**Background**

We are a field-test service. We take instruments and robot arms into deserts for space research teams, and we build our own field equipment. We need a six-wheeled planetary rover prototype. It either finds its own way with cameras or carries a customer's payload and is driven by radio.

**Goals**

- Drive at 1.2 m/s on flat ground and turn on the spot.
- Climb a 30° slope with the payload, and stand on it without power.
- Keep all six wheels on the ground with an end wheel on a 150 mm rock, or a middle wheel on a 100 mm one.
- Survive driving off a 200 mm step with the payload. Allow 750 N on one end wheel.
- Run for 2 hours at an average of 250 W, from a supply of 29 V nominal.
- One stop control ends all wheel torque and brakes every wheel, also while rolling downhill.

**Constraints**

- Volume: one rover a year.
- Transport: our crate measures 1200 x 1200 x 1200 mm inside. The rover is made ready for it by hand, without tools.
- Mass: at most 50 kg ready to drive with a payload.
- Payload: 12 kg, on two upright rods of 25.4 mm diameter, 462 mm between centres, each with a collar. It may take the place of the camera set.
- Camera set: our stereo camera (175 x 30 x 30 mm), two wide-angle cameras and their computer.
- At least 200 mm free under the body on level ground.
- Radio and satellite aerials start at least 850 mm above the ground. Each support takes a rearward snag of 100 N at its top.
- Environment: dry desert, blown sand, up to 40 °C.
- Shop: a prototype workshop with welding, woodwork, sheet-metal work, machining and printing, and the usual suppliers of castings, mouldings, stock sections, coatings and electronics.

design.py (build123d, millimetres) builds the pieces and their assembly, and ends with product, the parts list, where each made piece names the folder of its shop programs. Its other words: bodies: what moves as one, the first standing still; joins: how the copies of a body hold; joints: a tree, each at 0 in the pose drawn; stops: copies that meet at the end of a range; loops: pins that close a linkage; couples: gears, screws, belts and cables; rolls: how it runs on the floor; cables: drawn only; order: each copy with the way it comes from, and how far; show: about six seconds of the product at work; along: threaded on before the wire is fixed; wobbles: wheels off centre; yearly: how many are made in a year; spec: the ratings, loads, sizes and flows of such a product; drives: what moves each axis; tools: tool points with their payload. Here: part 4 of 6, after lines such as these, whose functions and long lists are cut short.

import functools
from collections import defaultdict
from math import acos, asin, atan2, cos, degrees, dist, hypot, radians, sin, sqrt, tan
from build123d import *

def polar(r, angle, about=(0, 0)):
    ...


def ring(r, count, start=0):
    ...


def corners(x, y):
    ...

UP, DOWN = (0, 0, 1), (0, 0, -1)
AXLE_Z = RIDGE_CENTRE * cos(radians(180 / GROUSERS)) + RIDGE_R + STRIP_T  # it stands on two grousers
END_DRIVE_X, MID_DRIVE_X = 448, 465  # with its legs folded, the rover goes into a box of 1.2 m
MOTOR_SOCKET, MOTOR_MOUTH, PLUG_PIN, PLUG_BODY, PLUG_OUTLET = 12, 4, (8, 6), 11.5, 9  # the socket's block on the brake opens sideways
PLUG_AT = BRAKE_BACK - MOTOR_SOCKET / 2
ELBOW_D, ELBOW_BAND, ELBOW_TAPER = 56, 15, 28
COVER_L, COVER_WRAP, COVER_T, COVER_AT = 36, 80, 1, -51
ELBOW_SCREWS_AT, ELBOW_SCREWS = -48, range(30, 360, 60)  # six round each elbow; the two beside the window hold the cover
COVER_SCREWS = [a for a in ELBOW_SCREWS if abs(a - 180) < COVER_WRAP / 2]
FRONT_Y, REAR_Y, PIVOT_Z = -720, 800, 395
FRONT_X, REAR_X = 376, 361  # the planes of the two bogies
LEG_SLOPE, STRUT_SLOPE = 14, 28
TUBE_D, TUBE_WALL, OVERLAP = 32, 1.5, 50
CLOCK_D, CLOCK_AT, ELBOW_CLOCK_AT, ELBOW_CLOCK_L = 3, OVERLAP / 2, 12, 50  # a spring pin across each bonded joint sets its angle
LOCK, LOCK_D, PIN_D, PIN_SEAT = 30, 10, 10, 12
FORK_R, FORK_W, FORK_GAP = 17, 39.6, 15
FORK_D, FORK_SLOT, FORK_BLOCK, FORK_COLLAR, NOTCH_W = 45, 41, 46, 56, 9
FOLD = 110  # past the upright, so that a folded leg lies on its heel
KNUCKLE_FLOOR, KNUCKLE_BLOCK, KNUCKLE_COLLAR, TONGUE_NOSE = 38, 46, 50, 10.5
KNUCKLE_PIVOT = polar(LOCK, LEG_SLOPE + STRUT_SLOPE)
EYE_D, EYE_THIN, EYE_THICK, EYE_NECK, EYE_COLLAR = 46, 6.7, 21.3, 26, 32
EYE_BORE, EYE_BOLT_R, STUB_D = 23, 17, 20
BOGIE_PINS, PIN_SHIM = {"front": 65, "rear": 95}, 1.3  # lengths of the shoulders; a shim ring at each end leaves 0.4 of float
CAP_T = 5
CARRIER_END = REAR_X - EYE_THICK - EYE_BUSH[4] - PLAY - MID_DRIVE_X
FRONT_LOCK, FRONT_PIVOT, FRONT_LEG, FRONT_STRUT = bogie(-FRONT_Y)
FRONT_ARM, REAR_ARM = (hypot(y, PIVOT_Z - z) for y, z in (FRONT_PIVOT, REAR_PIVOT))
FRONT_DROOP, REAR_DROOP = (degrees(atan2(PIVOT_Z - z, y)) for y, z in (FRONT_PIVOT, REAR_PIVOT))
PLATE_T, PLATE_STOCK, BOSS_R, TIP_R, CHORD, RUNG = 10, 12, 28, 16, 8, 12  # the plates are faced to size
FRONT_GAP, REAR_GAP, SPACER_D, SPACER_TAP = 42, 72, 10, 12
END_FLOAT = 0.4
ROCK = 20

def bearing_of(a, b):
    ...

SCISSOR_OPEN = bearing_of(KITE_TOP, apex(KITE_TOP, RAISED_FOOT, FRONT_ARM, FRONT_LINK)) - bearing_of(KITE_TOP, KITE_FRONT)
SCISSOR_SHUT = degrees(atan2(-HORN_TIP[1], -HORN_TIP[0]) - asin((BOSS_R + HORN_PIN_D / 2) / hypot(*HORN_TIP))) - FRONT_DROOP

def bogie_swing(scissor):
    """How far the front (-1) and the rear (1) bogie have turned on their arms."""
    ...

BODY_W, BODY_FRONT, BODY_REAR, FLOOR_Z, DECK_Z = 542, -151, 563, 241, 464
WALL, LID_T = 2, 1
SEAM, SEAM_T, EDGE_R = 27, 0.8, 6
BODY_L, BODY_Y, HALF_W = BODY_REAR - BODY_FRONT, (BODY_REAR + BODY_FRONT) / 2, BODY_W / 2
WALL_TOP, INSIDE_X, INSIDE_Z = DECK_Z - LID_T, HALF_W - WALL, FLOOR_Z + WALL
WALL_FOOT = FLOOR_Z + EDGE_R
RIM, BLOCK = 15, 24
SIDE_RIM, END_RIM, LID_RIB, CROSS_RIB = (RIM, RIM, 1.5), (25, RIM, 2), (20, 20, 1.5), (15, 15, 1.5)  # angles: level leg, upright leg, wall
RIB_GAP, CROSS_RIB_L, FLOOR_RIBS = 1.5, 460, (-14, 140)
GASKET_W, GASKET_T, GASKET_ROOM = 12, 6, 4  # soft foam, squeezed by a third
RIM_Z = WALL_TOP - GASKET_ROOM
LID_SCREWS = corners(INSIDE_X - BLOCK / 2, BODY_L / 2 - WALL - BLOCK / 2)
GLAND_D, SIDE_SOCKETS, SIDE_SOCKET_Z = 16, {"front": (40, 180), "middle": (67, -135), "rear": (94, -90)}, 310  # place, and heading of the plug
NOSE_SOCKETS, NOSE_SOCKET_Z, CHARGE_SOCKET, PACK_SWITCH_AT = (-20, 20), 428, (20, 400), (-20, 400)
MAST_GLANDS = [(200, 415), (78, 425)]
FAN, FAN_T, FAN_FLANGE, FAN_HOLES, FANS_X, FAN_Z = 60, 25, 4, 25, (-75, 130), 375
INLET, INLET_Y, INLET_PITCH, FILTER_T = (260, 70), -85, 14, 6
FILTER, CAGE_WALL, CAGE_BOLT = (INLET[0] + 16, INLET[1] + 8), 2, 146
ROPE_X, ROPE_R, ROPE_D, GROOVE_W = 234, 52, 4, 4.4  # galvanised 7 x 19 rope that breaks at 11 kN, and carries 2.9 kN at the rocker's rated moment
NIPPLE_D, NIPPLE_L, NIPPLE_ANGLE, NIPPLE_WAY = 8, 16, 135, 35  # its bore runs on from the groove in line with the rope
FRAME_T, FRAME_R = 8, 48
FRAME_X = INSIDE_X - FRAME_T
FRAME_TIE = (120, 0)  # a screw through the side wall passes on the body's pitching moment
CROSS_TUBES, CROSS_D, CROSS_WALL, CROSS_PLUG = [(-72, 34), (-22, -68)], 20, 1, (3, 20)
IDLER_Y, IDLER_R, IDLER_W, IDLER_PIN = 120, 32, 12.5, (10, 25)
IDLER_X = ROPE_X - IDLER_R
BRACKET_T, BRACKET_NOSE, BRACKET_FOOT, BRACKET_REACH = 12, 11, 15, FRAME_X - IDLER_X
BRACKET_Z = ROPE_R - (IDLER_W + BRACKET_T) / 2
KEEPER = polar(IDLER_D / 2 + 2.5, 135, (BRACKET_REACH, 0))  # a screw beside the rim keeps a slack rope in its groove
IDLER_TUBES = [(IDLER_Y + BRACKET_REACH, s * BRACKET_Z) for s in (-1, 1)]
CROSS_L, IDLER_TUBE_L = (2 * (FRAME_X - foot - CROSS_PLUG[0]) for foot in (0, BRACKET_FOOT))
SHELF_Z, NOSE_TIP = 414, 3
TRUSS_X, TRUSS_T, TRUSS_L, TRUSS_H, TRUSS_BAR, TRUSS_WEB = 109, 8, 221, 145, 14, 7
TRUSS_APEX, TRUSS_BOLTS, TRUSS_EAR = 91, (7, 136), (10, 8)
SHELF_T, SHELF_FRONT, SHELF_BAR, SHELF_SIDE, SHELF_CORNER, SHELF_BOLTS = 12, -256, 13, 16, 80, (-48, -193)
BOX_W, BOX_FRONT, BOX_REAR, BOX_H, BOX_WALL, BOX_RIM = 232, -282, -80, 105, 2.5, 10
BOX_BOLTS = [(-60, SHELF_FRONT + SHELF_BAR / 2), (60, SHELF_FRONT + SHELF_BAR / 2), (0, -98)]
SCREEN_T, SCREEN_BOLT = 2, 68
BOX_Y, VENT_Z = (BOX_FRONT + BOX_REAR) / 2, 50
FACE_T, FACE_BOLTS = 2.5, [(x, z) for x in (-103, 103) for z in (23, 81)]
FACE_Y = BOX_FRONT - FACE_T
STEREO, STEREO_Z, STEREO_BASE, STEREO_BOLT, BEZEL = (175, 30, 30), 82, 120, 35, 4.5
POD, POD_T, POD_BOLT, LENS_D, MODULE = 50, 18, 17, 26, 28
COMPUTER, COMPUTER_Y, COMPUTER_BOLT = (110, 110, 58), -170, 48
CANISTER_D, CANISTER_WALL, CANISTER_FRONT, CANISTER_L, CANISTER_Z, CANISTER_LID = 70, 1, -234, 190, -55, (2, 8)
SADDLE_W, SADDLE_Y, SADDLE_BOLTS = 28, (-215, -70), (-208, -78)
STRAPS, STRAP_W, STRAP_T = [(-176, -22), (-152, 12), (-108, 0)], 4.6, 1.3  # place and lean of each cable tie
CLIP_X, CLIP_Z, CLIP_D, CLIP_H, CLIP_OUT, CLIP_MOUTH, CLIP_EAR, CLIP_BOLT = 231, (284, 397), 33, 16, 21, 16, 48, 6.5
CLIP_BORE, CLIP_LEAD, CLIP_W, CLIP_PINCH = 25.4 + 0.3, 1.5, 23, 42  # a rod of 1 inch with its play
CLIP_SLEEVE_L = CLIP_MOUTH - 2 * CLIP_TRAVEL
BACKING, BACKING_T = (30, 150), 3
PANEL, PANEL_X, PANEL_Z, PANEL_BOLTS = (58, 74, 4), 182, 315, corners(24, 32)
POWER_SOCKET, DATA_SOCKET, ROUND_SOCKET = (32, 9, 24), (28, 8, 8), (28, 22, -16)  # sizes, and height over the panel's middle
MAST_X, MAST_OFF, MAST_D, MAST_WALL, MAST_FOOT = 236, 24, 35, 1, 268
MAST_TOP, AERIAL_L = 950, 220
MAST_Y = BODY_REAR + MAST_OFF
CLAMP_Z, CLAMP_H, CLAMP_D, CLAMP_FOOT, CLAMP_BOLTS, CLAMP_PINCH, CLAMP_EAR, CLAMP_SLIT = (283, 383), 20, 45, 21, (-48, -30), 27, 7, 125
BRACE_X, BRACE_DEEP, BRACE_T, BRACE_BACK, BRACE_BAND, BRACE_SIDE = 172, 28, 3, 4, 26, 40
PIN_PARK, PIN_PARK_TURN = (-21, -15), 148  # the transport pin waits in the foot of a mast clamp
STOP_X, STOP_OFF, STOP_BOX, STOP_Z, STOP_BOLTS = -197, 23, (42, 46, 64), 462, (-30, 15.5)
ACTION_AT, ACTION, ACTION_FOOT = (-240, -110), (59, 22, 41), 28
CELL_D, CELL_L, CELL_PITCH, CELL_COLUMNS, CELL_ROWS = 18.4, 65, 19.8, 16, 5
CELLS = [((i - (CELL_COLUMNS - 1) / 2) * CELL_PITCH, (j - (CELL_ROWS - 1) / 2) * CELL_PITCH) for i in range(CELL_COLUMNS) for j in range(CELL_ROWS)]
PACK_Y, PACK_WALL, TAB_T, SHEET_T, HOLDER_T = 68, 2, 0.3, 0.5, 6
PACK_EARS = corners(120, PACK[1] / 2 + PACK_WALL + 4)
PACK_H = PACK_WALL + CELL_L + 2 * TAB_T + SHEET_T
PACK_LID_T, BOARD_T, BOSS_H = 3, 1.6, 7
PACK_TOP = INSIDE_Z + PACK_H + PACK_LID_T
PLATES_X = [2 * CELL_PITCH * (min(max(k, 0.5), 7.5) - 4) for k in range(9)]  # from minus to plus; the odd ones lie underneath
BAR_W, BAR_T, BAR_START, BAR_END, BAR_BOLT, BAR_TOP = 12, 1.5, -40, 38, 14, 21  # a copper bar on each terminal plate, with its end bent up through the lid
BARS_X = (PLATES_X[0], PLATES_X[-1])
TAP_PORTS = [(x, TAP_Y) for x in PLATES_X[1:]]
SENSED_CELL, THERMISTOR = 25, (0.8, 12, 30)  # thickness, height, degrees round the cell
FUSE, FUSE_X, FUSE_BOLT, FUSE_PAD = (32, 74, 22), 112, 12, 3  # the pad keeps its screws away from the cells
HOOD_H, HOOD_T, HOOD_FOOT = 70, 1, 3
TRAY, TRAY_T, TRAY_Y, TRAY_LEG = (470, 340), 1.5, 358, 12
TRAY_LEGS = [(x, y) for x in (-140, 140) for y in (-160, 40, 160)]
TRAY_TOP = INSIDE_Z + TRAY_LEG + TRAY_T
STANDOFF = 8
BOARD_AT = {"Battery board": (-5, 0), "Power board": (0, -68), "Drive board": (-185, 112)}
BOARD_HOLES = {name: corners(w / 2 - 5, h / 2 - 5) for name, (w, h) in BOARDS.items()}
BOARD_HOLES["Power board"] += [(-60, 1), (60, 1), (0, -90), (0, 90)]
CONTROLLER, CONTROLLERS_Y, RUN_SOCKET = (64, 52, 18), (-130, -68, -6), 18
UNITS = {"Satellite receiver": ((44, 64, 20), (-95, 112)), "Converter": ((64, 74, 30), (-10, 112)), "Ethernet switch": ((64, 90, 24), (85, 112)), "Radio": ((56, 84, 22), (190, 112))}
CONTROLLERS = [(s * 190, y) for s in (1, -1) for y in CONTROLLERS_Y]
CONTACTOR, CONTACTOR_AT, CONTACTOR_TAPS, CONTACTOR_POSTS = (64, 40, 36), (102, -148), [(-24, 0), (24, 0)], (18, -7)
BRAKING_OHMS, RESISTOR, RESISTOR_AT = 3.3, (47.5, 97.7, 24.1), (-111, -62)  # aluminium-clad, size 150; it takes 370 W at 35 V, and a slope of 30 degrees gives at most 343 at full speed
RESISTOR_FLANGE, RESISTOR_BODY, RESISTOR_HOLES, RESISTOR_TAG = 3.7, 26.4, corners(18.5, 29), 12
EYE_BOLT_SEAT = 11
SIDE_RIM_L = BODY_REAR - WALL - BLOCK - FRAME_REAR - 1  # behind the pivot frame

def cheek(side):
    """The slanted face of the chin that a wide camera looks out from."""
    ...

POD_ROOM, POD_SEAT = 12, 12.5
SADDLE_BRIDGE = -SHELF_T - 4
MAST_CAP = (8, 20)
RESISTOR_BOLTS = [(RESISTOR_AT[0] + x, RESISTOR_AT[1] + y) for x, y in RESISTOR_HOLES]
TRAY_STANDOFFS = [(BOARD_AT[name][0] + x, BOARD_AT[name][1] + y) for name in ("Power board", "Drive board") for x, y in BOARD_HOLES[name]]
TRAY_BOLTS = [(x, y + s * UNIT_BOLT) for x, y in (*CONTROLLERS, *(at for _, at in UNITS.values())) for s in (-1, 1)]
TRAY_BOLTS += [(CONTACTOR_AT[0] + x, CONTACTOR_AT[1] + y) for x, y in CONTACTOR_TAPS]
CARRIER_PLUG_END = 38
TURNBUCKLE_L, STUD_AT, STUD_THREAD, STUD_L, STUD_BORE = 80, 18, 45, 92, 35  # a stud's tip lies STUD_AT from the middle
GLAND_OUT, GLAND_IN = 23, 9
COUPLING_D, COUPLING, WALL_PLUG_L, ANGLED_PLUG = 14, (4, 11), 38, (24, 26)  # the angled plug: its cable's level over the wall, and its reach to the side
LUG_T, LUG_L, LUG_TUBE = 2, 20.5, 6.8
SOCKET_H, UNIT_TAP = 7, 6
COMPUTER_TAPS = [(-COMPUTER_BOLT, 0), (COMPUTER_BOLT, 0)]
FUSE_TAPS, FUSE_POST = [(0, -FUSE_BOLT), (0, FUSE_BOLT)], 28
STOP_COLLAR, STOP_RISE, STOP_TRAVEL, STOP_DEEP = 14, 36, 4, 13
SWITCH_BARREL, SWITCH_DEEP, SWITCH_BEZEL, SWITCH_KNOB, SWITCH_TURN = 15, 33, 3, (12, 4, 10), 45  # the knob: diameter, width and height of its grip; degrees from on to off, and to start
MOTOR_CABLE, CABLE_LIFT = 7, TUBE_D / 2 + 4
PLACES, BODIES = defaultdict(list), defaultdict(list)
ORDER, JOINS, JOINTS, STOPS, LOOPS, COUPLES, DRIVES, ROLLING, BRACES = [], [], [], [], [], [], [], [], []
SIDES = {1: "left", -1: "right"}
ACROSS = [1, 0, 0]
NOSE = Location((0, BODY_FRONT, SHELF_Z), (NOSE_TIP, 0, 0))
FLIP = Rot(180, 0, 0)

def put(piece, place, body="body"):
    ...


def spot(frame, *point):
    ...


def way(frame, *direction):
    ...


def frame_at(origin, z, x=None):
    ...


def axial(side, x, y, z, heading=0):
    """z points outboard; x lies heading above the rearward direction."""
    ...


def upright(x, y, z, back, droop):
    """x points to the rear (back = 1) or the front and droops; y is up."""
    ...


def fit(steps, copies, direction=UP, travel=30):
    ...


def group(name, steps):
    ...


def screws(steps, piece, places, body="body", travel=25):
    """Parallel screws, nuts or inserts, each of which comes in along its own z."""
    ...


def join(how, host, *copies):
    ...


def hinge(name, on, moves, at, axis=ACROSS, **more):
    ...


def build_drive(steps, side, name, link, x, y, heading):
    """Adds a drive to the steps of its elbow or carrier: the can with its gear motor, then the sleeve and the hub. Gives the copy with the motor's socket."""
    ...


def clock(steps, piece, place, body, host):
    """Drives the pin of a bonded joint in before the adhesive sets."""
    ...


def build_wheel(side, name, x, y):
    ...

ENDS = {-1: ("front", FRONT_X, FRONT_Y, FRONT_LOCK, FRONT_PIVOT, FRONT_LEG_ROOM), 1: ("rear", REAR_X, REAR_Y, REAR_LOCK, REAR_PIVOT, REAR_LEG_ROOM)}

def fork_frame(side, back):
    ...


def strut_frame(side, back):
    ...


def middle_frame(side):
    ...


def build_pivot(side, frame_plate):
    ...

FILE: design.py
def build_bogies(side, front_plate, horn_pin, horn_plate):
    name, out, back = SIDES[side], (side, 0, 0), (-side, 0, 0)
    knuckles, eyes, struts = {}, {}, {}
    for end, (which, x, *_) in ENDS.items():
        link, at, steps = f"{name} {which} bogie", strut_frame(side, end), []
        knuckles[end] = fit(steps, put("Knuckle", at, link))
        join("press", knuckles[end], fit(steps, put("Knuckle bush", at * Pos(*KNUCKLE_PIVOT), link), out))
        pipe = fit(steps, put(f"{which.title()} strut tube", at * Pos(KNUCKLE_COLLAR, 0, 0), link), way(at, 1, 0, 0), OVERLAP + 10)
        eye_at = frame_at((side * x, 0, AXLE_Z), (-end * side, 0, 0), way(at, -1, 0, 0))
        eyes[end] = fit(steps, put(f"{which.title()} strut eye", eye_at, link), way(at, 1, 0, 0), OVERLAP + 10)
        join("glue", pipe, knuckles[end], eyes[end])
        clock(steps, "Tube pin", at * Pos(KNUCKLE_COLLAR + CLOCK_AT, 0, 0), link, knuckles[end])
        clock(steps, "Tube pin", eye_at * Pos(EYE_COLLAR + CLOCK_AT, 0, 0), link, eyes[end])
        if end > 0:
            join("press", eyes[end], *(screws(steps, "Eye bush", [p], link)[0] for p in (eye_at * Pos(0, 0, EYE_THICK), eye_at * Pos(0, 0, -EYE_THIN) * FLIP)))
        else:
            front_eye, front_tube = eye_at, pipe
        struts[end] = group(f"{name} {which} strut", steps)
    link = f"{name} front bogie"
    steps = []
    carrier = fit(steps, put("Middle carrier", middle_frame(side), link))
    socket = build_drive(steps, side, f"{name} middle", link, MID_DRIVE_X, 0, 180 - STRUT_SLOPE)
    join("press", socket, *screws(steps, "Carrier plug", [middle_frame(side) * frame_at((0, 0, PLUG_AT), (1, 0, 0))], link, 35))
    fit(steps, struts[-1], back, 75)
    screws(steps, "Cap screw M4x25", [front_eye * Pos(*p, EYE_BOLT_SEAT - EYE_THIN) * FLIP for p in ring(EYE_BOLT_R, 4, 45)], link, 50)
    fit(steps, struts[1], back, 45)
    cap = axial(side, MID_DRIVE_X + CARRIER_END, 0, AXLE_Z) * FLIP
    fit(steps, put("Axle cap", cap, link), back)
    screws(steps, "Button screw M6x16", [cap * Pos(0, 0, CAP_T)], link)
    fit(ORDER, group(f"{name} struts", steps), DOWN, 110)

    for end, (which, x, y, lock, pivot, room) in ENDS.items():
        arm, link, leg, at = (*(f"{name} {which} {part}" for part in ("arm", "bogie", "leg")), fork_frame(side, end))
        steps = []
        fork = fit(steps, put("Leg fork", at, leg))
        join("press", fork, *(screws(steps, "Fork bush", [p * Pos(0, 0, FORK_W / 2)], leg)[0] for p in (at, at * FLIP)))
        fork_group = group(f"{leg} fork", steps)
        steps, heading = [], 90 + end * (90 - LEG_SLOPE)
        drive = axial(side, END_DRIVE_X, y, AXLE_Z, heading)
        holder = fit(steps, put(f"{which.title()} elbow", drive, leg))
        pipe = fit(steps, put(f"{which.title()} leg tube", frame_at(spot(at, FORK_COLLAR + int(room), 0, 0), out, way(at, -1, 0, 0)), leg), way(at, -1, 0, 0), 60)
        fit(steps, fork_group, way(at, -1, 0, 0), OVERLAP + 10)
        join("glue", pipe, holder, fork)
        clock(steps, "Tube pin", at * Pos(FORK_COLLAR + CLOCK_AT, 0, 0), leg, fork)
        clock(steps, "Elbow pin", drive * frame_at((ELBOW_CLOCK_AT, 0, x - END_DRIVE_X), (0, 1, 0)), leg, holder)
        socket = build_drive(steps, side, f"{name} {which}", leg, END_DRIVE_X, y, heading)
        join("press", socket, *screws(steps, "Elbow plug", [drive * frame_at((0, 0, PLUG_AT), (-1, 0, 0), UP)], leg, 35))
        fit(steps, put("Elbow cover", drive, leg), way(drive, -1, 0, 0))
        for a in ELBOW_SCREWS:
            seat = polar(ELBOW_D / 2 + COVER_T * (a in COVER_SCREWS), a)
            screws(steps, "Button screw M3x5", [drive * frame_at((*seat, ELBOW_SCREWS_AT), (*polar(1, a), 0))], leg)
        fit(ORDER, group(leg, steps), way(at, 1, 0, 0), 90)
        pin = axial(side, 0, end * pivot[0], pivot[1])
        inside = x - FRONT_GAP / 2 - PLATE_T
        outside = inside + 2 * PLATE_T + (REAR_GAP if end > 0 else FRONT_GAP)
        if end > 0:
            fit(ORDER, put("Pin sleeve", pin * Pos(0, 0, x + FRONT_GAP / 2), arm), UP, 45)
        shoulder = outside + PIN_SHIM - BOGIE_PINS[which]  # the nut seats on it, and leaves the plates free
        screws(ORDER, "Pin shim", [pin * Pos(0, 0, outside)], arm)
        screws(ORDER, f"{which.title()} bogie pin", [pin * Pos(0, 0, shoulder)], arm, 125)
        screws(ORDER, "Pin shim", [pin * Pos(0, 0, shoulder + END_FLOAT / 2 + PIN_SHIM) * FLIP], arm, 20)
        screws(ORDER, "Lock nut M8", [pin * Pos(0, 0, shoulder) * FLIP], arm, 18)
        ring_pin = screws(ORDER, "Ring pin", [axial(side, x + FORK_W / 2, end * lock[0], lock[1], -90)], f"{leg} pin", 60)[0]
        hinge(link, arm, link, spot(pin, 0, 0, x), range=sorted(round(bogie_swing(a)[end], 2) for a in (SCISSOR_OPEN, SCISSOR_SHUT)), holds_by="load")
        JOINTS.append({"name": f"{leg} pin", "type": "slide", "on": leg, "moves": f"{leg} pin", "at": spot(at, LOCK, 0, 0), "axis": list(out), "range": [0, 50], "comes_out": True, "holds_by": [ring_pin, fork]})
        # The legs are folded with the body on its stand and the transport pins in the horns; the ring pin locks a leg in the knuckle's first hole when out, and in its second when folded.
        hinge(f"{leg} fold", link, leg, spot(pin, 0, 0, x), (end, 0, 0), range=[0, FOLD], after={f"{leg} pin": 50}, holds_by=[ring_pin, knuckles[end]])
        STOPS.extend({"joint": f"{leg} fold", "at": angle, "between": [fork, knuckles[end]]} for angle in (0, FOLD))
    tie = put("Strut tie", strut_frame(side, -1) * frame_at((FRONT_STRUT - STRUT_TIE, 0, 0), (-1, 0, 0), (0, 0, 1)), f"{name} front bogie")
    ORDER.append({"put": [tie], "in_place": "tied"})
    join("tie", front_tube, tie)
    hinge(f"{name} scissor", f"{name} rear arm", f"{name} front arm", (side * FRONT_X, 0, PIVOT_Z), range=[round(SCISSOR_OPEN, 2), round(SCISSOR_SHUT, 2)], holds_by="load")
    STOPS.extend([{"joint": f"{name} scissor", "at": round(SCISSOR_SHUT, 2), "between": [front_plate, horn_pin]}, {"joint": f"{name} scissor", "at": round(SCISSOR_OPEN, 2), "between": [carrier, horn_plate]}])
    LOOPS.append({"between": [f"{name} front bogie", f"{name} rear bogie"], "at": [side * REAR_X, 0, AXLE_Z], "axis": ACROSS})


STRUT_TIE, CABLE_LOOP = 120, 64  # from the middle axle; how far the middle motor's cable reaches past the tie before it turns back


def build_box():
    """Panels and seams, bonded in a jig."""
    floor = fit(ORDER, put("Floor panel", Pos(0, 0, FLOOR_Z)))
    walls = {(s, 0): put("Side panel", frame_at((s * (HALF_W - WALL / 2) - WALL / 2, 0, 0), (1, 0, 0), (0, 1, 0))) for s in SIDES}
    walls[0, -1] = put("Front panel", Plane.XZ.offset(-BODY_FRONT - WALL).location)
    walls[0, 1] = put("Rear panel", Plane.XZ.offset(-BODY_REAR).location)
    x, y = HALF_W - EDGE_R, BODY_L / 2 - EDGE_R
    caps = {(i, j): fit(ORDER, put("Corner cap", frame_at((i * x, BODY_Y + j * y, WALL_FOOT), DOWN, (0, j, 0) if i == j else (i, 0, 0))), (i, j, 0)) for i, j in corners(1, 1)}
    for (i, j), wall in walls.items():
        angle = fit(ORDER, put("Side seam" if i else "End seam", frame_at(((i + j) * x, BODY_Y + (j - i) * y, WALL_FOOT), UP, (-j, i, 0))), DOWN)
        join("glue", angle, floor, fit(ORDER, wall, UP, 60))
    for i, j in corners(1, 1):
        place = frame_at((i * x, BODY_Y + j * y, WALL_FOOT), (0, -j, 0) if i == j else (-i, 0, 0), UP)
        join("glue", fit(ORDER, put("Corner seam", place), (i, j, 0)), walls[i, 0], walls[0, j], caps[i, j])
    for side, name in SIDES.items():
        BRACES.append(fit(ORDER, put(f"{name.title()} mast brace", Pos(0, BODY_REAR - WALL, 0)), (-side, -1, 1), 40))
        join("glue", BRACES[-1], floor, walls[side, 0], walls[0, 1])
    join("glue", floor, *fit(ORDER, [put("Cross rib", Pos(0, at, INSIDE_Z)) for at in FLOOR_RIBS]))
    inlet, steps = Pos(0, INLET_Y, INSIDE_Z), []
    cage = fit(steps, put("Filter cage", inlet))
    join("press", cage, *screws(steps, "Insert M4", [inlet * Pos(s * CAGE_BOLT, 0) * FLIP for s in (-1, 1)]))
    fit(steps, put("Inlet filter", inlet), DOWN)
    fit(ORDER, group("filter", steps))
    screws(ORDER, "Button screw M4x8", [Pos(s * CAGE_BOLT, INLET_Y, FLOOR_Z) * FLIP for s in (-1, 1)])
    return walls


def build_frame():
    """Screwed together on the bench and lowered in; only the housings' screws and the two ties hold it to the walls."""
    steps, plates, tubes = [], {}, []
    for piece, length, places in (("Cross tube", CROSS_L, CROSS_TUBES), ("Idler tube", IDLER_TUBE_L, IDLER_TUBES)):
        for y, z in places:
            own = []
            pipe = fit(own, put(piece, Pos(-length / 2, y, PIVOT_Z + z)))
            join("glue", pipe, *(fit(own, put("Cross tube plug", frame_at((s * (length / 2 + CROSS_PLUG[0]), y, PIVOT_Z + z), (-s, 0, 0))), (s, 0, 0)) for s in SIDES))
            tubes.append(group(f"cross tube {len(tubes) + 1}", own))
    for side, name in SIDES.items():
        at, own = frame_at((side * FRAME_X, 0, PIVOT_Z), (side, 0, 0), (0, side, 0)), []
        plates[side] = fit(own, put(f"{name.title()} frame plate", at))
        fit(own, [put("Idler bracket", frame_at((side * FRAME_X, IDLER_Y, PIVOT_Z + s * BRACKET_Z + side * BRACKET_T / 2), (0, 0, -side), (-side, 0, 0))) for s in (-1, 1)], (-side, 0, 0))
        screws(own, "Sunk screw M6x20", [at * Pos(side * IDLER_Y, s * BRACKET_Z, FRAME_T) for s in (-1, 1)])
        for s, level in ((1, "upper"), (-1, "lower")):
            pin, body, wheel_steps = frame_at((side * IDLER_X, IDLER_Y, PIVOT_Z + s * (BRACKET_Z - BRACKET_T / 2)), (0, 0, s)), f"{name} {level} idler", []
            wheel = pin * Pos(0, 0, BRACKET_T + IDLER_W / 2)
            join("press", fit(wheel_steps, put("Idler", wheel, body)), *screws(wheel_steps, "Idler bush", [wheel], body))
            fit(own, group(body, wheel_steps), (0, 0, s))
            screws(own, "Idler pin", [pin], travel=40)
            screws(own, "Washer M8", [pin * FLIP], travel=15)
            screws(own, "Lock nut M8", [pin * FLIP * Pos(0, 0, 1.6)], travel=14)
            screws(own, "Cap screw M4x25", [frame_at((side * (FRAME_X - KEEPER[0]), IDLER_Y + KEEPER[1], pin.position.Z), (0, 0, -s))], travel=27)
            hinge(body, "body", body, spot(wheel, 0, 0, 0), UP)
        fit(steps, group(f"{name} frame", own), (side, 0, 0))
        if side > 0:
            for pipe in tubes:
                fit(steps, pipe, (-1, 0, 0))
        screws(steps, "Sunk screw M6x20", [at * Pos(side * y, z, FRAME_T) for y, z in CROSS_TUBES])
        screws(steps, "Sunk screw M6x40", [at * Pos(side * y, z, FRAME_T) for y, z in IDLER_TUBES], travel=45)
    fit(ORDER, group("pivot frame", steps), UP, 230)
    for side in SIDES:
        at = axial(side, HALF_W, FRAME_TIE[0], PIVOT_Z + FRAME_TIE[1])
        screws(ORDER, "Washer M6", [at])
        screws(ORDER, "Button screw M6x12", [at * Pos(0, 0, 1.6)])
    return plates


def build_turnbuckles():
    """Each draws the two halves of a rope together, to 300 N with the body level."""
    for s, level in ((-1, "lower"), (1, "upper")):
        at, steps = frame_at((0, IDLER_Y + IDLER_R, PIVOT_Z + s * ROPE_R), ACROSS), []
        fit(steps, put("Turnbuckle", at))
        for end in (at, at * FLIP):
            own = []
            fit(own, put("Rope stud", end * Pos(0, 0, STUD_AT)))
            fit(own, put("Turnbuckle nut", end * Pos(0, 0, TURNBUCKLE_L / 2)), way(end, 0, 0, -1))
            fit(steps, group(f"rope stud {len(PLACES['Rope stud'])}", own), way(end, 0, 0, 1))
        fit(ORDER, group(f"{level} turnbuckle", steps), UP, 140)
    COUPLES.append({"follows": "right rocker", "drive": "left rocker", "ratio": -1, "cable": True})


def build_tray():
    at, steps = Pos(0, TRAY_Y, TRAY_TOP), []
    tray = fit(steps, put("Electronics tray", at * Pos(0, 0, -TRAY_T)))
    posts = fit(steps, [put("Board standoff", at * Pos(*p, -TRAY_T)) for p in TRAY_STANDOFFS], DOWN)
    join("press", tray, *posts)
    for x, y in CONTROLLERS:
        fit(steps, put("Motor controller", at * Pos(x, y) * Rot(0, 0, 180 * (x < 0))))
    for name, (_, p) in UNITS.items():
        fit(steps, put(name, at * Pos(*p)))
    fit(steps, put("Contactor", at * Pos(*CONTACTOR_AT)))
    screws(steps, "Button screw M3x6", [at * Pos(*p, -TRAY_T) * FLIP for p in TRAY_BOLTS])
    fit(steps, put("Braking resistor", at * Pos(*RESISTOR_AT)))
    screws(steps, "Button screw M4x12", [at * Pos(*p, RESISTOR_FLANGE) for p in RESISTOR_BOLTS])
    screws(steps, "Nut M4", [at * Pos(*p, -TRAY_T) * FLIP for p in RESISTOR_BOLTS])
    for name in ("Power board", "Drive board"):
        fit(steps, put(name, at * Pos(*BOARD_AT[name], STANDOFF - TRAY_T)))
    screws(steps, "Button screw M3x6", [at * Pos(*p, STANDOFF - TRAY_T + BOARD_T) for p in TRAY_STANDOFFS])
    fit(steps, [put("Tray leg", Pos(x, TRAY_Y + y, INSIDE_Z)) for x, y in TRAY_LEGS], DOWN)
    screws(steps, "Button screw M4x6", [at * Pos(*p) for p in TRAY_LEGS])
    fit(ORDER, group("tray", steps), UP, 230)
    screws(ORDER, "Button screw M4x8", [Pos(x, TRAY_Y + y, FLOOR_Z) * FLIP for x, y in TRAY_LEGS])


CELLS_AT = Pos(0, PACK_Y, INSIDE_Z + PACK_WALL + TAB_T)
SENSOR = CELLS_AT * Pos(*CELLS[SENSED_CELL], CELL_L / 2) * Rot(0, 0, bearing_of(CELLS[SENSED_CELL], TAP_PORTS[2]))


def bar_frame(x):
    return CELLS_AT * Pos(x, 0, CELL_L + TAB_T) * Rot(0, 0, 90)


def lug_frame(x):
    return bar_frame(x) * frame_at((BAR_END - BAR_T, 0, BAR_BOLT), (-1, 0, 0), UP)


def tap_frame(k):
    """Where the fuse of a tap lead stands on its plate."""
    return CELLS_AT * Pos(*TAP_PORTS[k - 1], 0 if k % 2 else CELL_L + TAB_T)


def build_battery():
    """Eight groups of ten cells, each group the other way up from the last; the plates are spot-welded."""
    at, steps = CELLS_AT, []
    fit(steps, put("Cell holder", at))
    groups = [[put("Cell", at * Pos(*p) * (Pos(0, 0, CELL_L) * FLIP if k % 2 == 0 else Pos())) for p in CELLS[10 * k:10 * k + 10]] for k in range(8)]
    fit(steps, sum(groups, []), UP, 75)
    join("glue", sum(groups, [])[SENSED_CELL], fit(steps, put("Thermistor", SENSOR * Rot(0, 0, -THERMISTOR[2] / 2)), (0, -1, 0)))
    fit(steps, put("Cell holder", at * Pos(0, 0, CELL_L) * FLIP), UP, 45)
    for k, middle in enumerate(PLATES_X):
        if 0 < k < 8:
            plate = whole = put("Series plate", at * Pos(middle, 0, -TAB_T if k % 2 else CELL_L))
        else:
            own = []
            plate = fit(own, put("Terminal plate", at * Pos(middle, 0, CELL_L)))
            join("solder", plate, fit(own, put("Bus bar", bar_frame(middle))))
            whole = group(f"terminal {k}", own)
        fit(steps, whole, DOWN if k % 2 else UP, 10)
        join("weld", plate, *sum(groups[max(k - 1, 0):k + 1], []))
        if k:
            join("solder", plate, fit(steps, put("Tap fuse", tap_frame(k)), UP, 70))
    cells = group("cells", steps)

    top, steps = Pos(0, PACK_Y, PACK_TOP), []
    lid = fit(steps, put("Battery lid", top * Pos(0, 0, -PACK_LID_T)))
    fit(steps, put("Fuse holder", top * Pos(FUSE_X, 0, FUSE_PAD)))
    screws(steps, "Sunk screw M4x8", [top * Pos(FUSE_X, y, FUSE_PAD - PACK_LID_T) * FLIP for _, y in FUSE_TAPS])
    board_at = top * Pos(*BOARD_AT["Battery board"], BOSS_H)
    join("press", lid, *screws(steps, "Insert M3", [board_at * Pos(*p) for p in BOARD_HOLES["Battery board"]]))
    fit(steps, put("Battery board", board_at))
    screws(steps, "Button screw M3x6", [board_at * Pos(*p, BOARD_T) for p in BOARD_HOLES["Battery board"]])
    lid_group = group("battery lid", steps)

    foot, steps = Pos(0, PACK_Y, INSIDE_Z), []
    box = fit(steps, put("Battery box", foot))
    join("press", box, *screws(steps, "Insert M4", [foot * Pos(*p, PACK_H) for p in PACK_EARS]), *screws(steps, "Insert M4", [foot * Pos(*p) * FLIP for p in PACK_EARS]))
    fit(steps, cells, UP, 80)
    fit(steps, put("Insulating sheet", at * Pos(0, 0, CELL_L + TAB_T)))
    fit(steps, lid_group)
    fit(steps, [put("Nut M5", lug_frame(x) * Pos(0, 0, -BAR_T) * FLIP) for x in BARS_X])
    fit(steps, [put("Lug", lug_frame(x)) for x in BARS_X])
    screws(steps, "Button screw M5x10", [lug_frame(x) * Pos(0, 0, LUG_T) for x in BARS_X], travel=15)
    fit(steps, put("Battery hood", top), UP, HOOD_H)
    screws(steps, "Button screw M4x12", [top * Pos(*p, HOOD_FOOT) for p in PACK_EARS], travel=HOOD_H + 10)
    fit(ORDER, group("battery", steps), UP, 230)
    screws(ORDER, "Button screw M4x8", [Pos(x, PACK_Y + y, FLOOR_Z) * FLIP for x, y in PACK_EARS])


def gland(place):
    fit(ORDER, put("Cable gland", place), way(place, 0, 0, 1), 20)
    screws(ORDER, "Gland nut", [place * Pos(0, 0, -WALL) * FLIP], travel=12)


def wall_socket(piece, place):
    fit(ORDER, put(piece, place), way(place, 0, 0, 1), 20)
    screws(ORDER, "Wall socket nut", [place * Pos(0, 0, -WALL) * FLIP], travel=12)


def side_socket(side, which):
    y, heading = SIDE_SOCKETS[which]
    return axial(side, HALF_W, y, SIDE_SOCKET_Z, heading)


def on_front(x, z, depth=0):
    return frame_at((x, BODY_FRONT + depth, z), (0, -1, 0), (1, 0, 0))


def on_rear(x, z, depth=0):
    return frame_at((x, BODY_REAR - depth, z), (0, 1, 0), (-1, 0, 0))


def build_rear():
    for k, x in enumerate(FANS_X, 1):
        at = on_rear(x, FAN_Z, WALL) * FLIP
        fit(ORDER, [put("Fan frame", at), put("Fan rotor", at, f"fan {k}")], (0, -1, 0))
        for i, j in corners(FAN_HOLES, FAN_HOLES):
            fit(ORDER, put("Lock nut M4", on_rear(x + i, FAN_Z + j, WALL + FAN_FLANGE) * FLIP), (i, 0, j), 14)
        screws(ORDER, "Button screw M4x14", [on_rear(x + i, FAN_Z + j) for i, j in corners(FAN_HOLES, FAN_HOLES)])
        hinge(f"fan {k}", "body", f"fan {k}", spot(at, 0, 0, 10), (0, 1, 0))
    for x, z in MAST_GLANDS:
        gland(on_rear(x, z))
    wall_socket("Charge socket", on_rear(*CHARGE_SOCKET))
    screws(ORDER, "Charge cap", [on_rear(*CHARGE_SOCKET)])
    at = on_rear(*PACK_SWITCH_AT)
    switch = fit(ORDER, [put("Pack switch knob", at, "pack switch"), put("Pack switch body", at)], (0, 1, 0), 40)
    screws(ORDER, "Pack switch nut", [at * Pos(0, 0, -WALL) * FLIP], travel=35)
    hinge("pack switch", "body", "pack switch", spot(at, 0, 0, 0), (0, 1, 0), range=[-SWITCH_TURN, SWITCH_TURN], holds_by=switch)
    for side, aerial in ((1, "Radio aerial"), (-1, "Satellite aerial")):
        frames = [frame_at((side * MAST_X, MAST_Y, z), (0, 0, side), (side, 0, 0)) for z in CLAMP_Z]
        clamps = fit(ORDER, [put("Mast clamp", p) for p in frames], (0, 1, 0))
        bolts = [(side * (MAST_X + x), z) for x in CLAMP_BOLTS for z in CLAMP_Z]
        screws(ORDER, "Washer M5", [on_rear(*p, -CLAMP_FOOT) for p in bolts])
        screws(ORDER, "Button screw M5x40", [on_rear(*p, -CLAMP_FOOT - 1) for p in bolts], travel=60)
        screws(ORDER, "Washer M5", [on_rear(*p, WALL + BRACE_BACK) * FLIP for p in bolts], travel=30)
        screws(ORDER, "Lock nut M5", [on_rear(*p, WALL + BRACE_BACK + 1) * FLIP for p in bolts], travel=30)
        steps, top = [], Pos(side * MAST_X, MAST_Y, MAST_TOP)
        mast = fit(steps, put("Mast", frame_at((side * MAST_X, MAST_Y, MAST_FOOT), (0, 1, 0), UP)))
        join("glue", mast, fit(steps, put("Mast cap", top)))
        join("press", mast, fit(steps, put("Mast plug", Pos(side * MAST_X, MAST_Y, MAST_FOOT)), DOWN))
        screws(steps, aerial, [top * Pos(0, 0, MAST_CAP[0])])
        fit(ORDER, group(f"{SIDES[side]} mast", steps), UP, 210)
        join("clamp", mast, *clamps)
        slits = [p * Rot(0, 0, CLAMP_SLIT) for p in frames]
        fit(ORDER, [put("Nut M4", p * frame_at((CLAMP_PINCH, CLAMP_EAR, 0), (0, 1, 0), (0, 0, 1))) for p in slits], way(slits[0], 1, 0, 0), 30)
        screws(ORDER, "Cap screw M4x20", [p * frame_at((CLAMP_PINCH, -CLAMP_EAR, 0), (0, -1, 0)) for p in slits])
        pin = put("Transport pin", Pos(side * (MAST_X + PIN_PARK[0]), MAST_Y + PIN_PARK[1], CLAMP_Z[0] + CLAMP_H / 2) * Rot(0, 0, 90 + side * (PIN_PARK_TURN - 90)))
        ORDER.append({"put": [pin], "path": [[0, 0, 52], [-side * 45, 0, 0], [0, 90, 0]]})
        join("rests", clamps[0], pin)
    at, steps = Pos(STOP_X, BODY_REAR + STOP_OFF, STOP_Z), []
    fit(steps, put("Stop box", at))
    button, head = fit(steps, [put("Stop button body", at), put("Stop button head", at, "stop button")])
    steps.append({"put": [put("Stop button nut", at * Pos(0, 0, -3) * FLIP)], "path": [[0, 0, -12], [0, -45, 0]]})
    fit(steps, put("Stop button contacts", at), (0, -1, 0), 45)
    fit(ORDER, group("stop button", steps), (0, 1, 0), 60)
    screws(ORDER, "Tapping screw 3.5x13", [on_rear(STOP_X + s * STOP_BOLTS[1], STOP_Z + STOP_BOLTS[0], WALL) * FLIP for s in (-1, 1)], travel=60)
    JOINTS.append({"name": "stop button", "type": "slide", "on": "body", "moves": "stop button", "at": spot(at, 0, 0, STOP_RISE), "axis": list(DOWN), "range": [0, STOP_TRAVEL], "holds_by": [head, button]})


DUST_CAP = frame_at((PANEL_X + 13, BODY_FRONT - 34, PANEL_Z - 50), (0.3, -0.9, 0.3), (0.95, 0.317, 0))

def build_front():
    for x, piece in zip(NOSE_SOCKETS, ("Nose power socket", "Nose data socket")):
        wall_socket(piece, on_front(x, NOSE_SOCKET_Z))
    for side in (-1, 1):
        x = side * CLIP_X
        fit(ORDER, [put("Payload clip", Pos(x, BODY_FRONT, z - CLIP_H / 2) * Rot(0, 0, 180)) for z in CLIP_Z], (0, -1, 0))
        screws(ORDER, "Backing plate", [on_front(x, sum(CLIP_Z) / 2, WALL) * FLIP])
        screws(ORDER, "Button screw M3x10", [on_front(x + s * CLIP_BOLT, z, WALL + BACKING_T) * FLIP for s in (-1, 1) for z in CLIP_Z], travel=12)
        fit(ORDER, [put("Clip sleeve", frame_at((x - CLIP_SLEEVE_L / 2, BODY_FRONT - CLIP_PINCH, z), ACROSS)) for z in CLIP_Z], (0, -1, 0), 15)
        for piece, s, travel in (("Cap screw M4x30", side, 35), ("Lock nut M4", -side, 10)):
            screws(ORDER, piece, [frame_at((x + s * CLIP_W / 2, BODY_FRONT - CLIP_PINCH, z), (s, 0, 0), UP) for z in CLIP_Z], travel=travel)
    at, steps, out = on_front(PANEL_X, PANEL_Z), [], (0, -1, 0)
    panel = fit(steps, put("Socket panel", at))
    join("glue", panel, fit(steps, put("Power socket", at * Pos(0, POWER_SOCKET[2])), out), fit(steps, put("Data socket", at * Pos(0, DATA_SOCKET[2])), out))
    socket = at * Pos(0, ROUND_SOCKET[2])
    fit(steps, [put("Round socket", socket), put("Round socket insert", socket)], out)
    screws(steps, "Round socket nut", [socket * FLIP * Rot(0, 0, 0)])
    fit(ORDER, group("socket panel", steps), out)
    screws(ORDER, "Button screw M3x10", [at * Pos(*p, PANEL[2]) for p in PANEL_BOLTS])
    screws(ORDER, "Nut M3", [at * Pos(*p, -WALL) * FLIP for p in PANEL_BOLTS], travel=10)
    fit(ORDER, put("Dust cap", DUST_CAP), out)


def build_nose():
    up, forward, back = way(NOSE, 0, 0, 1), way(NOSE, 0, -1, 0), way(NOSE, 0, 1, 0)
    facing = lambda x, y, z, s=-1: NOSE * frame_at((x, y, z), (0, s, 0), (1, 0, 0))
    steps, axis = [], lambda y: facing(0, y, CANISTER_Z)
    pipe = fit(steps, put("Canister tube", NOSE * Pos(0, CANISTER_FRONT + CANISTER_LID[0], CANISTER_Z) * Rot(0, 0, 90)))
    join("glue", pipe, fit(steps, put("Canister lid", axis(CANISTER_FRONT + CANISTER_LID[0]) * Rot(0, 0, 90)), forward),
         fit(steps, put("Canister lid", axis(CANISTER_FRONT + CANISTER_L - CANISTER_LID[0]) * FLIP * Rot(0, 0, 90)), back))
    canister = group("canister", steps)

    steps = []
    fit(steps, put("Camera face", NOSE))
    fit(steps, put("Stereo camera", facing(0, FACE_Y, STEREO_Z)), forward, 40)
    screws(steps, "Button screw M3x8", [facing(s * STEREO_BOLT, BOX_FRONT, STEREO_Z, 1) for s in (-1, 1)])
    for side in SIDES:
        at = NOSE * cheek(side).location
        fit(steps, put("Wide camera", at), way(at, 0, 0, 1))
        fit(steps, put("Camera pod", at), way(at, 0, 0, 1), 35)
        screws(steps, "Tapping screw 2.9x19", [at * Pos(*p, POD_SEAT) for p in corners(POD_BOLT, POD_BOLT)], travel=30)
    face = group("camera face", steps)

    steps = []
    fit(steps, put("Camera box", NOSE))
    for side in SIDES:
        at = NOSE * frame_at((side * (BOX_W / 2 - BOX_WALL), BOX_Y, VENT_Z), (-side, 0, 0), (0, 1, 0))
        steps.append({"put": [put("Vent screen", at)], "path": [[-side * 30, 0, 0], [v * 110 for v in up]]})
        screws(steps, "Button screw M3x8", [at * Pos(s * SCREEN_BOLT, 0, -BOX_WALL) * FLIP for s in (-1, 1)])
        screws(steps, "Nut M3", [at * Pos(s * SCREEN_BOLT, 0, SCREEN_T) for s in (-1, 1)], travel=10)
    fit(steps, face, forward)
    screws(steps, "Cap screw M4x12", [facing(x, FACE_Y, z) for x, z in FACE_BOLTS])
    for side in SIDES:
        nuts = [put("Nut M4", facing(x, BOX_FRONT + BOX_WALL, z, 1)) for x, z in FACE_BOLTS if x * side > 0]
        steps.append({"put": nuts, "path": [[v * 12 for v in back], [-side * 20, 0, 0], [v * 20 for v in back], [v * 110 for v in up]]})
    fit(steps, put("Computer", NOSE * Pos(0, COMPUTER_Y, BOX_WALL)), up, 115)
    screws(steps, "Button screw M4x8", [NOSE * Pos(x, COMPUTER_Y) * FLIP for x, _ in COMPUTER_TAPS])
    box = group("camera box", steps)

    steps = []
    fit(steps, put("Nose shelf", NOSE))
    for side in SIDES:
        fit(steps, put("Nose truss", upright(side * (TRUSS_X + TRUSS_T / 2) + TRUSS_T / 2, BODY_FRONT, SHELF_Z, -1, 0)), (side, 0, 0))
        screws(steps, "Button screw M4x16", [NOSE * frame_at((side * (TRUSS_X + TRUSS_T), y, -SHELF_T / 2), (side, 0, 0)) for y in SHELF_BOLTS])
    saddle = fit(steps, put("Canister saddle", NOSE), way(NOSE, 0, 0, -1))
    screws(steps, "Button screw M4x12", [NOSE * Pos(0, y, SADDLE_BRIDGE) * FLIP for y in SADDLE_BOLTS])
    fit(steps, canister, way(NOSE, 0, 0, -1))
    for (y, _), name in zip(STRAPS, ("Front canister tie", "Middle canister tie", "Rear canister tie")):
        tie = put(name, axis(y))
        steps.append({"put": [tie], "in_place": "tied"})
        join("tie", tie, pipe, saddle)
    fit(steps, box, up)
    screws(steps, "Button screw M4x12", [NOSE * Pos(*p, BOX_WALL) for p in BOX_BOLTS], travel=20)
    fit(ORDER, group("nose", steps), (0, -1, 0), 60)
    screws(ORDER, "Backing plate", [on_front(s * (TRUSS_X + TRUSS_T / 2), SHELF_Z - sum(TRUSS_BOLTS) / 2, WALL) * FLIP for s in SIDES], travel=14)
    screws(ORDER, "Button screw M4x12", [on_front(s * (TRUSS_X + TRUSS_T / 2), SHELF_Z - z, WALL + BACKING_T) * FLIP for s in SIDES for z in TRUSS_BOLTS], travel=14)
    for x, piece in zip(NOSE_SOCKETS, ("Nose power plug", "Nose data plug")):
        screws(ORDER, piece, [on_front(x, NOSE_SOCKET_Z)], travel=12)


def along_wall(i, j, inset, z):
    """For an angle that hangs from z, with its back to a wall."""
    return frame_at((i * (INSIDE_X - inset), BODY_Y + j * (BODY_L / 2 - WALL - inset), z), DOWN, (j, -i, 0))


def close_box(walls):
    behind = (BODY_L - 2 * (WALL + BLOCK) - SIDE_RIM_L) / 2
    rims = [fit(ORDER, put("Side rim" if i else "End rim", Pos(0, abs(i) * behind, 0) * along_wall(i, j, 0, RIM_Z))) for i, j in walls]
    join("glue", rims[-1], *BRACES)
    for wall, rim in zip(walls.values(), rims):
        join("glue", wall, rim)
    for x, y in LID_SCREWS:
        block = fit(ORDER, put("Corner block", Pos(x, BODY_Y + y, RIM_Z)))
        join("glue", block, walls[1 if x > 0 else -1, 0], walls[0, 1 if y > 0 else -1])
        join("press", block, *screws(ORDER, "Insert M4", [Pos(x, BODY_Y + y, WALL_TOP)]))
    steps = []
    lid = fit(steps, put("Lid", Pos(0, BODY_Y, WALL_TOP)))
    join("glue", lid, *fit(steps, [put("Lid rib" if i else "Cross rib", along_wall(i, j, (SIDE_RIM if i else END_RIM)[0] + RIB_GAP, WALL_TOP)) for i, j in walls], DOWN))
    join("glue", lid, fit(steps, put("Lid gasket", Pos(0, BODY_Y, WALL_TOP + LID_T - 0.3 - GASKET_T)), DOWN))
    fit(ORDER, group("lid", steps), UP, 40)
    screws(ORDER, "Button screw M4x8", [Pos(x, BODY_Y + y, DECK_Z) for x, y in LID_SCREWS])
    at = Pos(*ACTION_AT, DECK_Z)
    join("glue", lid, fit(ORDER, [put(f"Action {part}", at) for part in ("mount", "camera", "lens")])[0])


def lay_out():
    walls = build_box()
    build_front()
    build_nose()
    build_rear()
    build_tray()
    plates = build_frame()
    for side in SIDES:
        for which in SIDE_SOCKETS:
            wall_socket("Motor socket", side_socket(side, which))
            screws(ORDER, "Motor lead plug", [side_socket(side, which)], travel=12)
        scissor = build_pivot(side, plates[side])
        build_bogies(side, *scissor)
    build_turnbuckles()
    build_battery()  # it goes in under its hood, once the frame is in and the ropes are taut
    for side, name in SIDES.items():
        for which, x, y in (("front", END_DRIVE_X, FRONT_Y), ("middle", MID_DRIVE_X, 0), ("rear", END_DRIVE_X, REAR_Y)):
            build_wheel(side, f"{name} {which}", x, y)
    close_box(walls)


# ================================================================ cables
def cable(d, finish, *stations, bend=3.2):
    """From end to end through corners (body, point), each of which is rounded to bend diameters; a bare point lies on the body."""
    stations = [s if isinstance(s[0], str) else ("body", s) for s in stations]
    points = [Vector(*p) for _, p in stations]
    ways = [(b - a).normalized() for a, b in zip(points, points[1:])]
    through = [(stations[0][0], points[0], ways[0])]
    for (body, _), p, a, b in zip(stations[1:], points[1:], ways, ways[1:]):
        back = bend * d * tan(radians(a.get_angle(b)) / 2)
        through += [(body, p - a * back, a), (body, p + b * back, b)] if back > 0.5 else [(body, p, b)]
    through.append((stations[-1][0], points[-1], ways[-1]))
    return {"d": d, "finish": finish, "through": [[body, [round(v, 2) for v in p], [round(v, 4) for v in direction]] for body, p, direction in through]}


def arch(d, finish, start, end, level):
    """Up from one socket and down into another."""
    return cable(d, finish, start, (*start[:2], level), (*end[:2], level), end)


def on_board(name, x, y, above=0):
    y0, z = (PACK_Y, PACK_TOP + BOSS_H) if name == "Battery board" else (TRAY_Y, TRAY_TOP + STANDOFF - TRAY_T)
    return (BOARD_AT[name][0] + x, y0 + BOARD_AT[name][1] + y, z + BOARD_T + above)


def on_unit(name, x, row):
    (_, d, h), at = UNITS[name]
    return (at[0] + x, TRAY_Y + at[1] + row * (d / 2 - 12), TRAY_TOP + h + SOCKET_H)


def on_controller(k, outboard, y=0):
    x0, y0 = CONTROLLERS[k]
    return (x0 + outboard * (1 if x0 > 0 else -1), TRAY_Y + y0 + y, TRAY_TOP + CONTROLLER[2] + SOCKET_H)


def ropes():
    """The differential: top to top and bottom to bottom of the two pulleys, each rope in two halves from a nipple to a stud of its turnbuckle."""
    out = []
    for s in (1, -1):
        z = PIVOT_Z + s * ROPE_R
        for side in SIDES:
            arm, along = f"{SIDES[side]} rear arm", lambda a: [0, *polar(1, s * (a - 90))]
            end = polar(NIPPLE_L, s * (NIPPLE_ANGLE + 90), polar(ROPE_R, s * NIPPLE_ANGLE, (0, PIVOT_Z)))
            wound = [[arm, [side * ROPE_X, *end], along(NIPPLE_ANGLE)], *([arm, [side * ROPE_X, *polar(ROPE_R, s * a, (0, PIVOT_Z))], along(a)] for a in (NIPPLE_ANGLE, 90 + ROCK))]
            led = [["body", [side * ROPE_X, y, z], [0, 1, 0]] for y in (0, IDLER_Y)] + [["body", [side * x, IDLER_Y + IDLER_R, z], [-side, 0, 0]] for x in (IDLER_X, STUD_AT + STUD_L - STUD_BORE)]
            out.append({"d": ROPE_D, "finish": "zinc steel", "through": wound + led})
    return out


def motor_cables(side):
    """Each in two lengths: from the controller to a socket in the wall, and from its plug to the motor. The wall plug is wired once its lead has been drawn through the leg."""
    name, lane, (level, reach), out = SIDES[side], HALF_W + 46, ANGLED_PLUG, []
    for k, (which, (y, _)) in enumerate(SIDE_SOCKETS.items()):
        socket, wall = on_controller(k + 3 * (side < 0), 20), side_socket(side, which)
        out.append(cable(MOTOR_CABLE, "black rubber", socket, (*socket[:2], SIDE_SOCKET_Z), (side * (220 + 9 * k), IDLER_Y + 30, SIDE_SOCKET_Z), (side * (220 + 9 * k), y, SIDE_SOCKET_Z), spot(wall, 0, 0, -GLAND_IN), bend=3.1))
        stations = [spot(wall, reach, 0, level), spot(wall, reach + {"front": 40, "middle": 56, "rear": 44}[which], 0, level)]
        if which == "middle":
            link, strut, port = f"{name} front bogie", strut_frame(side, -1), middle_frame(side)
            # a loop of 340 from the plug to the tie: it runs along the wall, and crosses ahead of the horn; with rocker and scissor both at their stops it needs 290
            turn = spot(strut, FRONT_STRUT - STRUT_TIE - CABLE_LOOP, CABLE_LIFT + 1, 0)
            stations += [(link, (side * (HALF_W + level), *turn[1:])), (link, turn), (link, spot(strut, FRONT_STRUT - STRUT_TIE, CABLE_LIFT, 0)),
                         (link, spot(strut, FRONT_STRUT - STRUT_TIE + 25, CABLE_LIFT + 1, 0)), (link, spot(port, 62, 0, PLUG_AT)), (link, spot(port, CARRIER_PLUG_END, 0, PLUG_AT))]
        else:
            end = -1 if which == "front" else 1
            _, x, axle, _, pivot, _ = ENDS[end]
            arm, leg, fork = f"{name} {which} arm", f"{name} {which} leg", fork_frame(side, end)
            drive = axial(side, 0, axle, AXLE_Z, 90 + end * (90 - LEG_SLOPE))
            length, droop = (FRONT_ARM, FRONT_DROOP) if end < 0 else (REAR_ARM, REAR_DROOP)
            truss = lambda across, along, up: (arm, spot(upright(side * across, 0, PIVOT_Z, end, droop), along * length, up, 0))
            # the slack for rocker, scissor and bogie; the cable slides between the arm's plates
            stations += [(side * lane, -62, 268), truss(lane, 0.67, -44), truss(FRONT_X, 0.67, -44)] if end < 0 else [truss(FRONT_X, 0.67, -72)]
            stations += [truss(FRONT_X, 0.67, 54), truss(x, 0.98, 54), (leg, spot(fork, 36, 34, 0)), (leg, spot(fork, 52, -6, 0)), (leg, spot(fork, 120, -6, 0)),
                         (leg, spot(drive, 60, 0, x - 10.5)), (leg, spot(drive, -PLUG_OUTLET, 0, x - 10.5)), (leg, spot(drive, -PLUG_OUTLET, 0, END_DRIVE_X + PLUG_AT - MOTOR_SOCKET / 2))]
        out.append(cable(MOTOR_CABLE, "black rubber", *stations, bend=3.05))
    return out
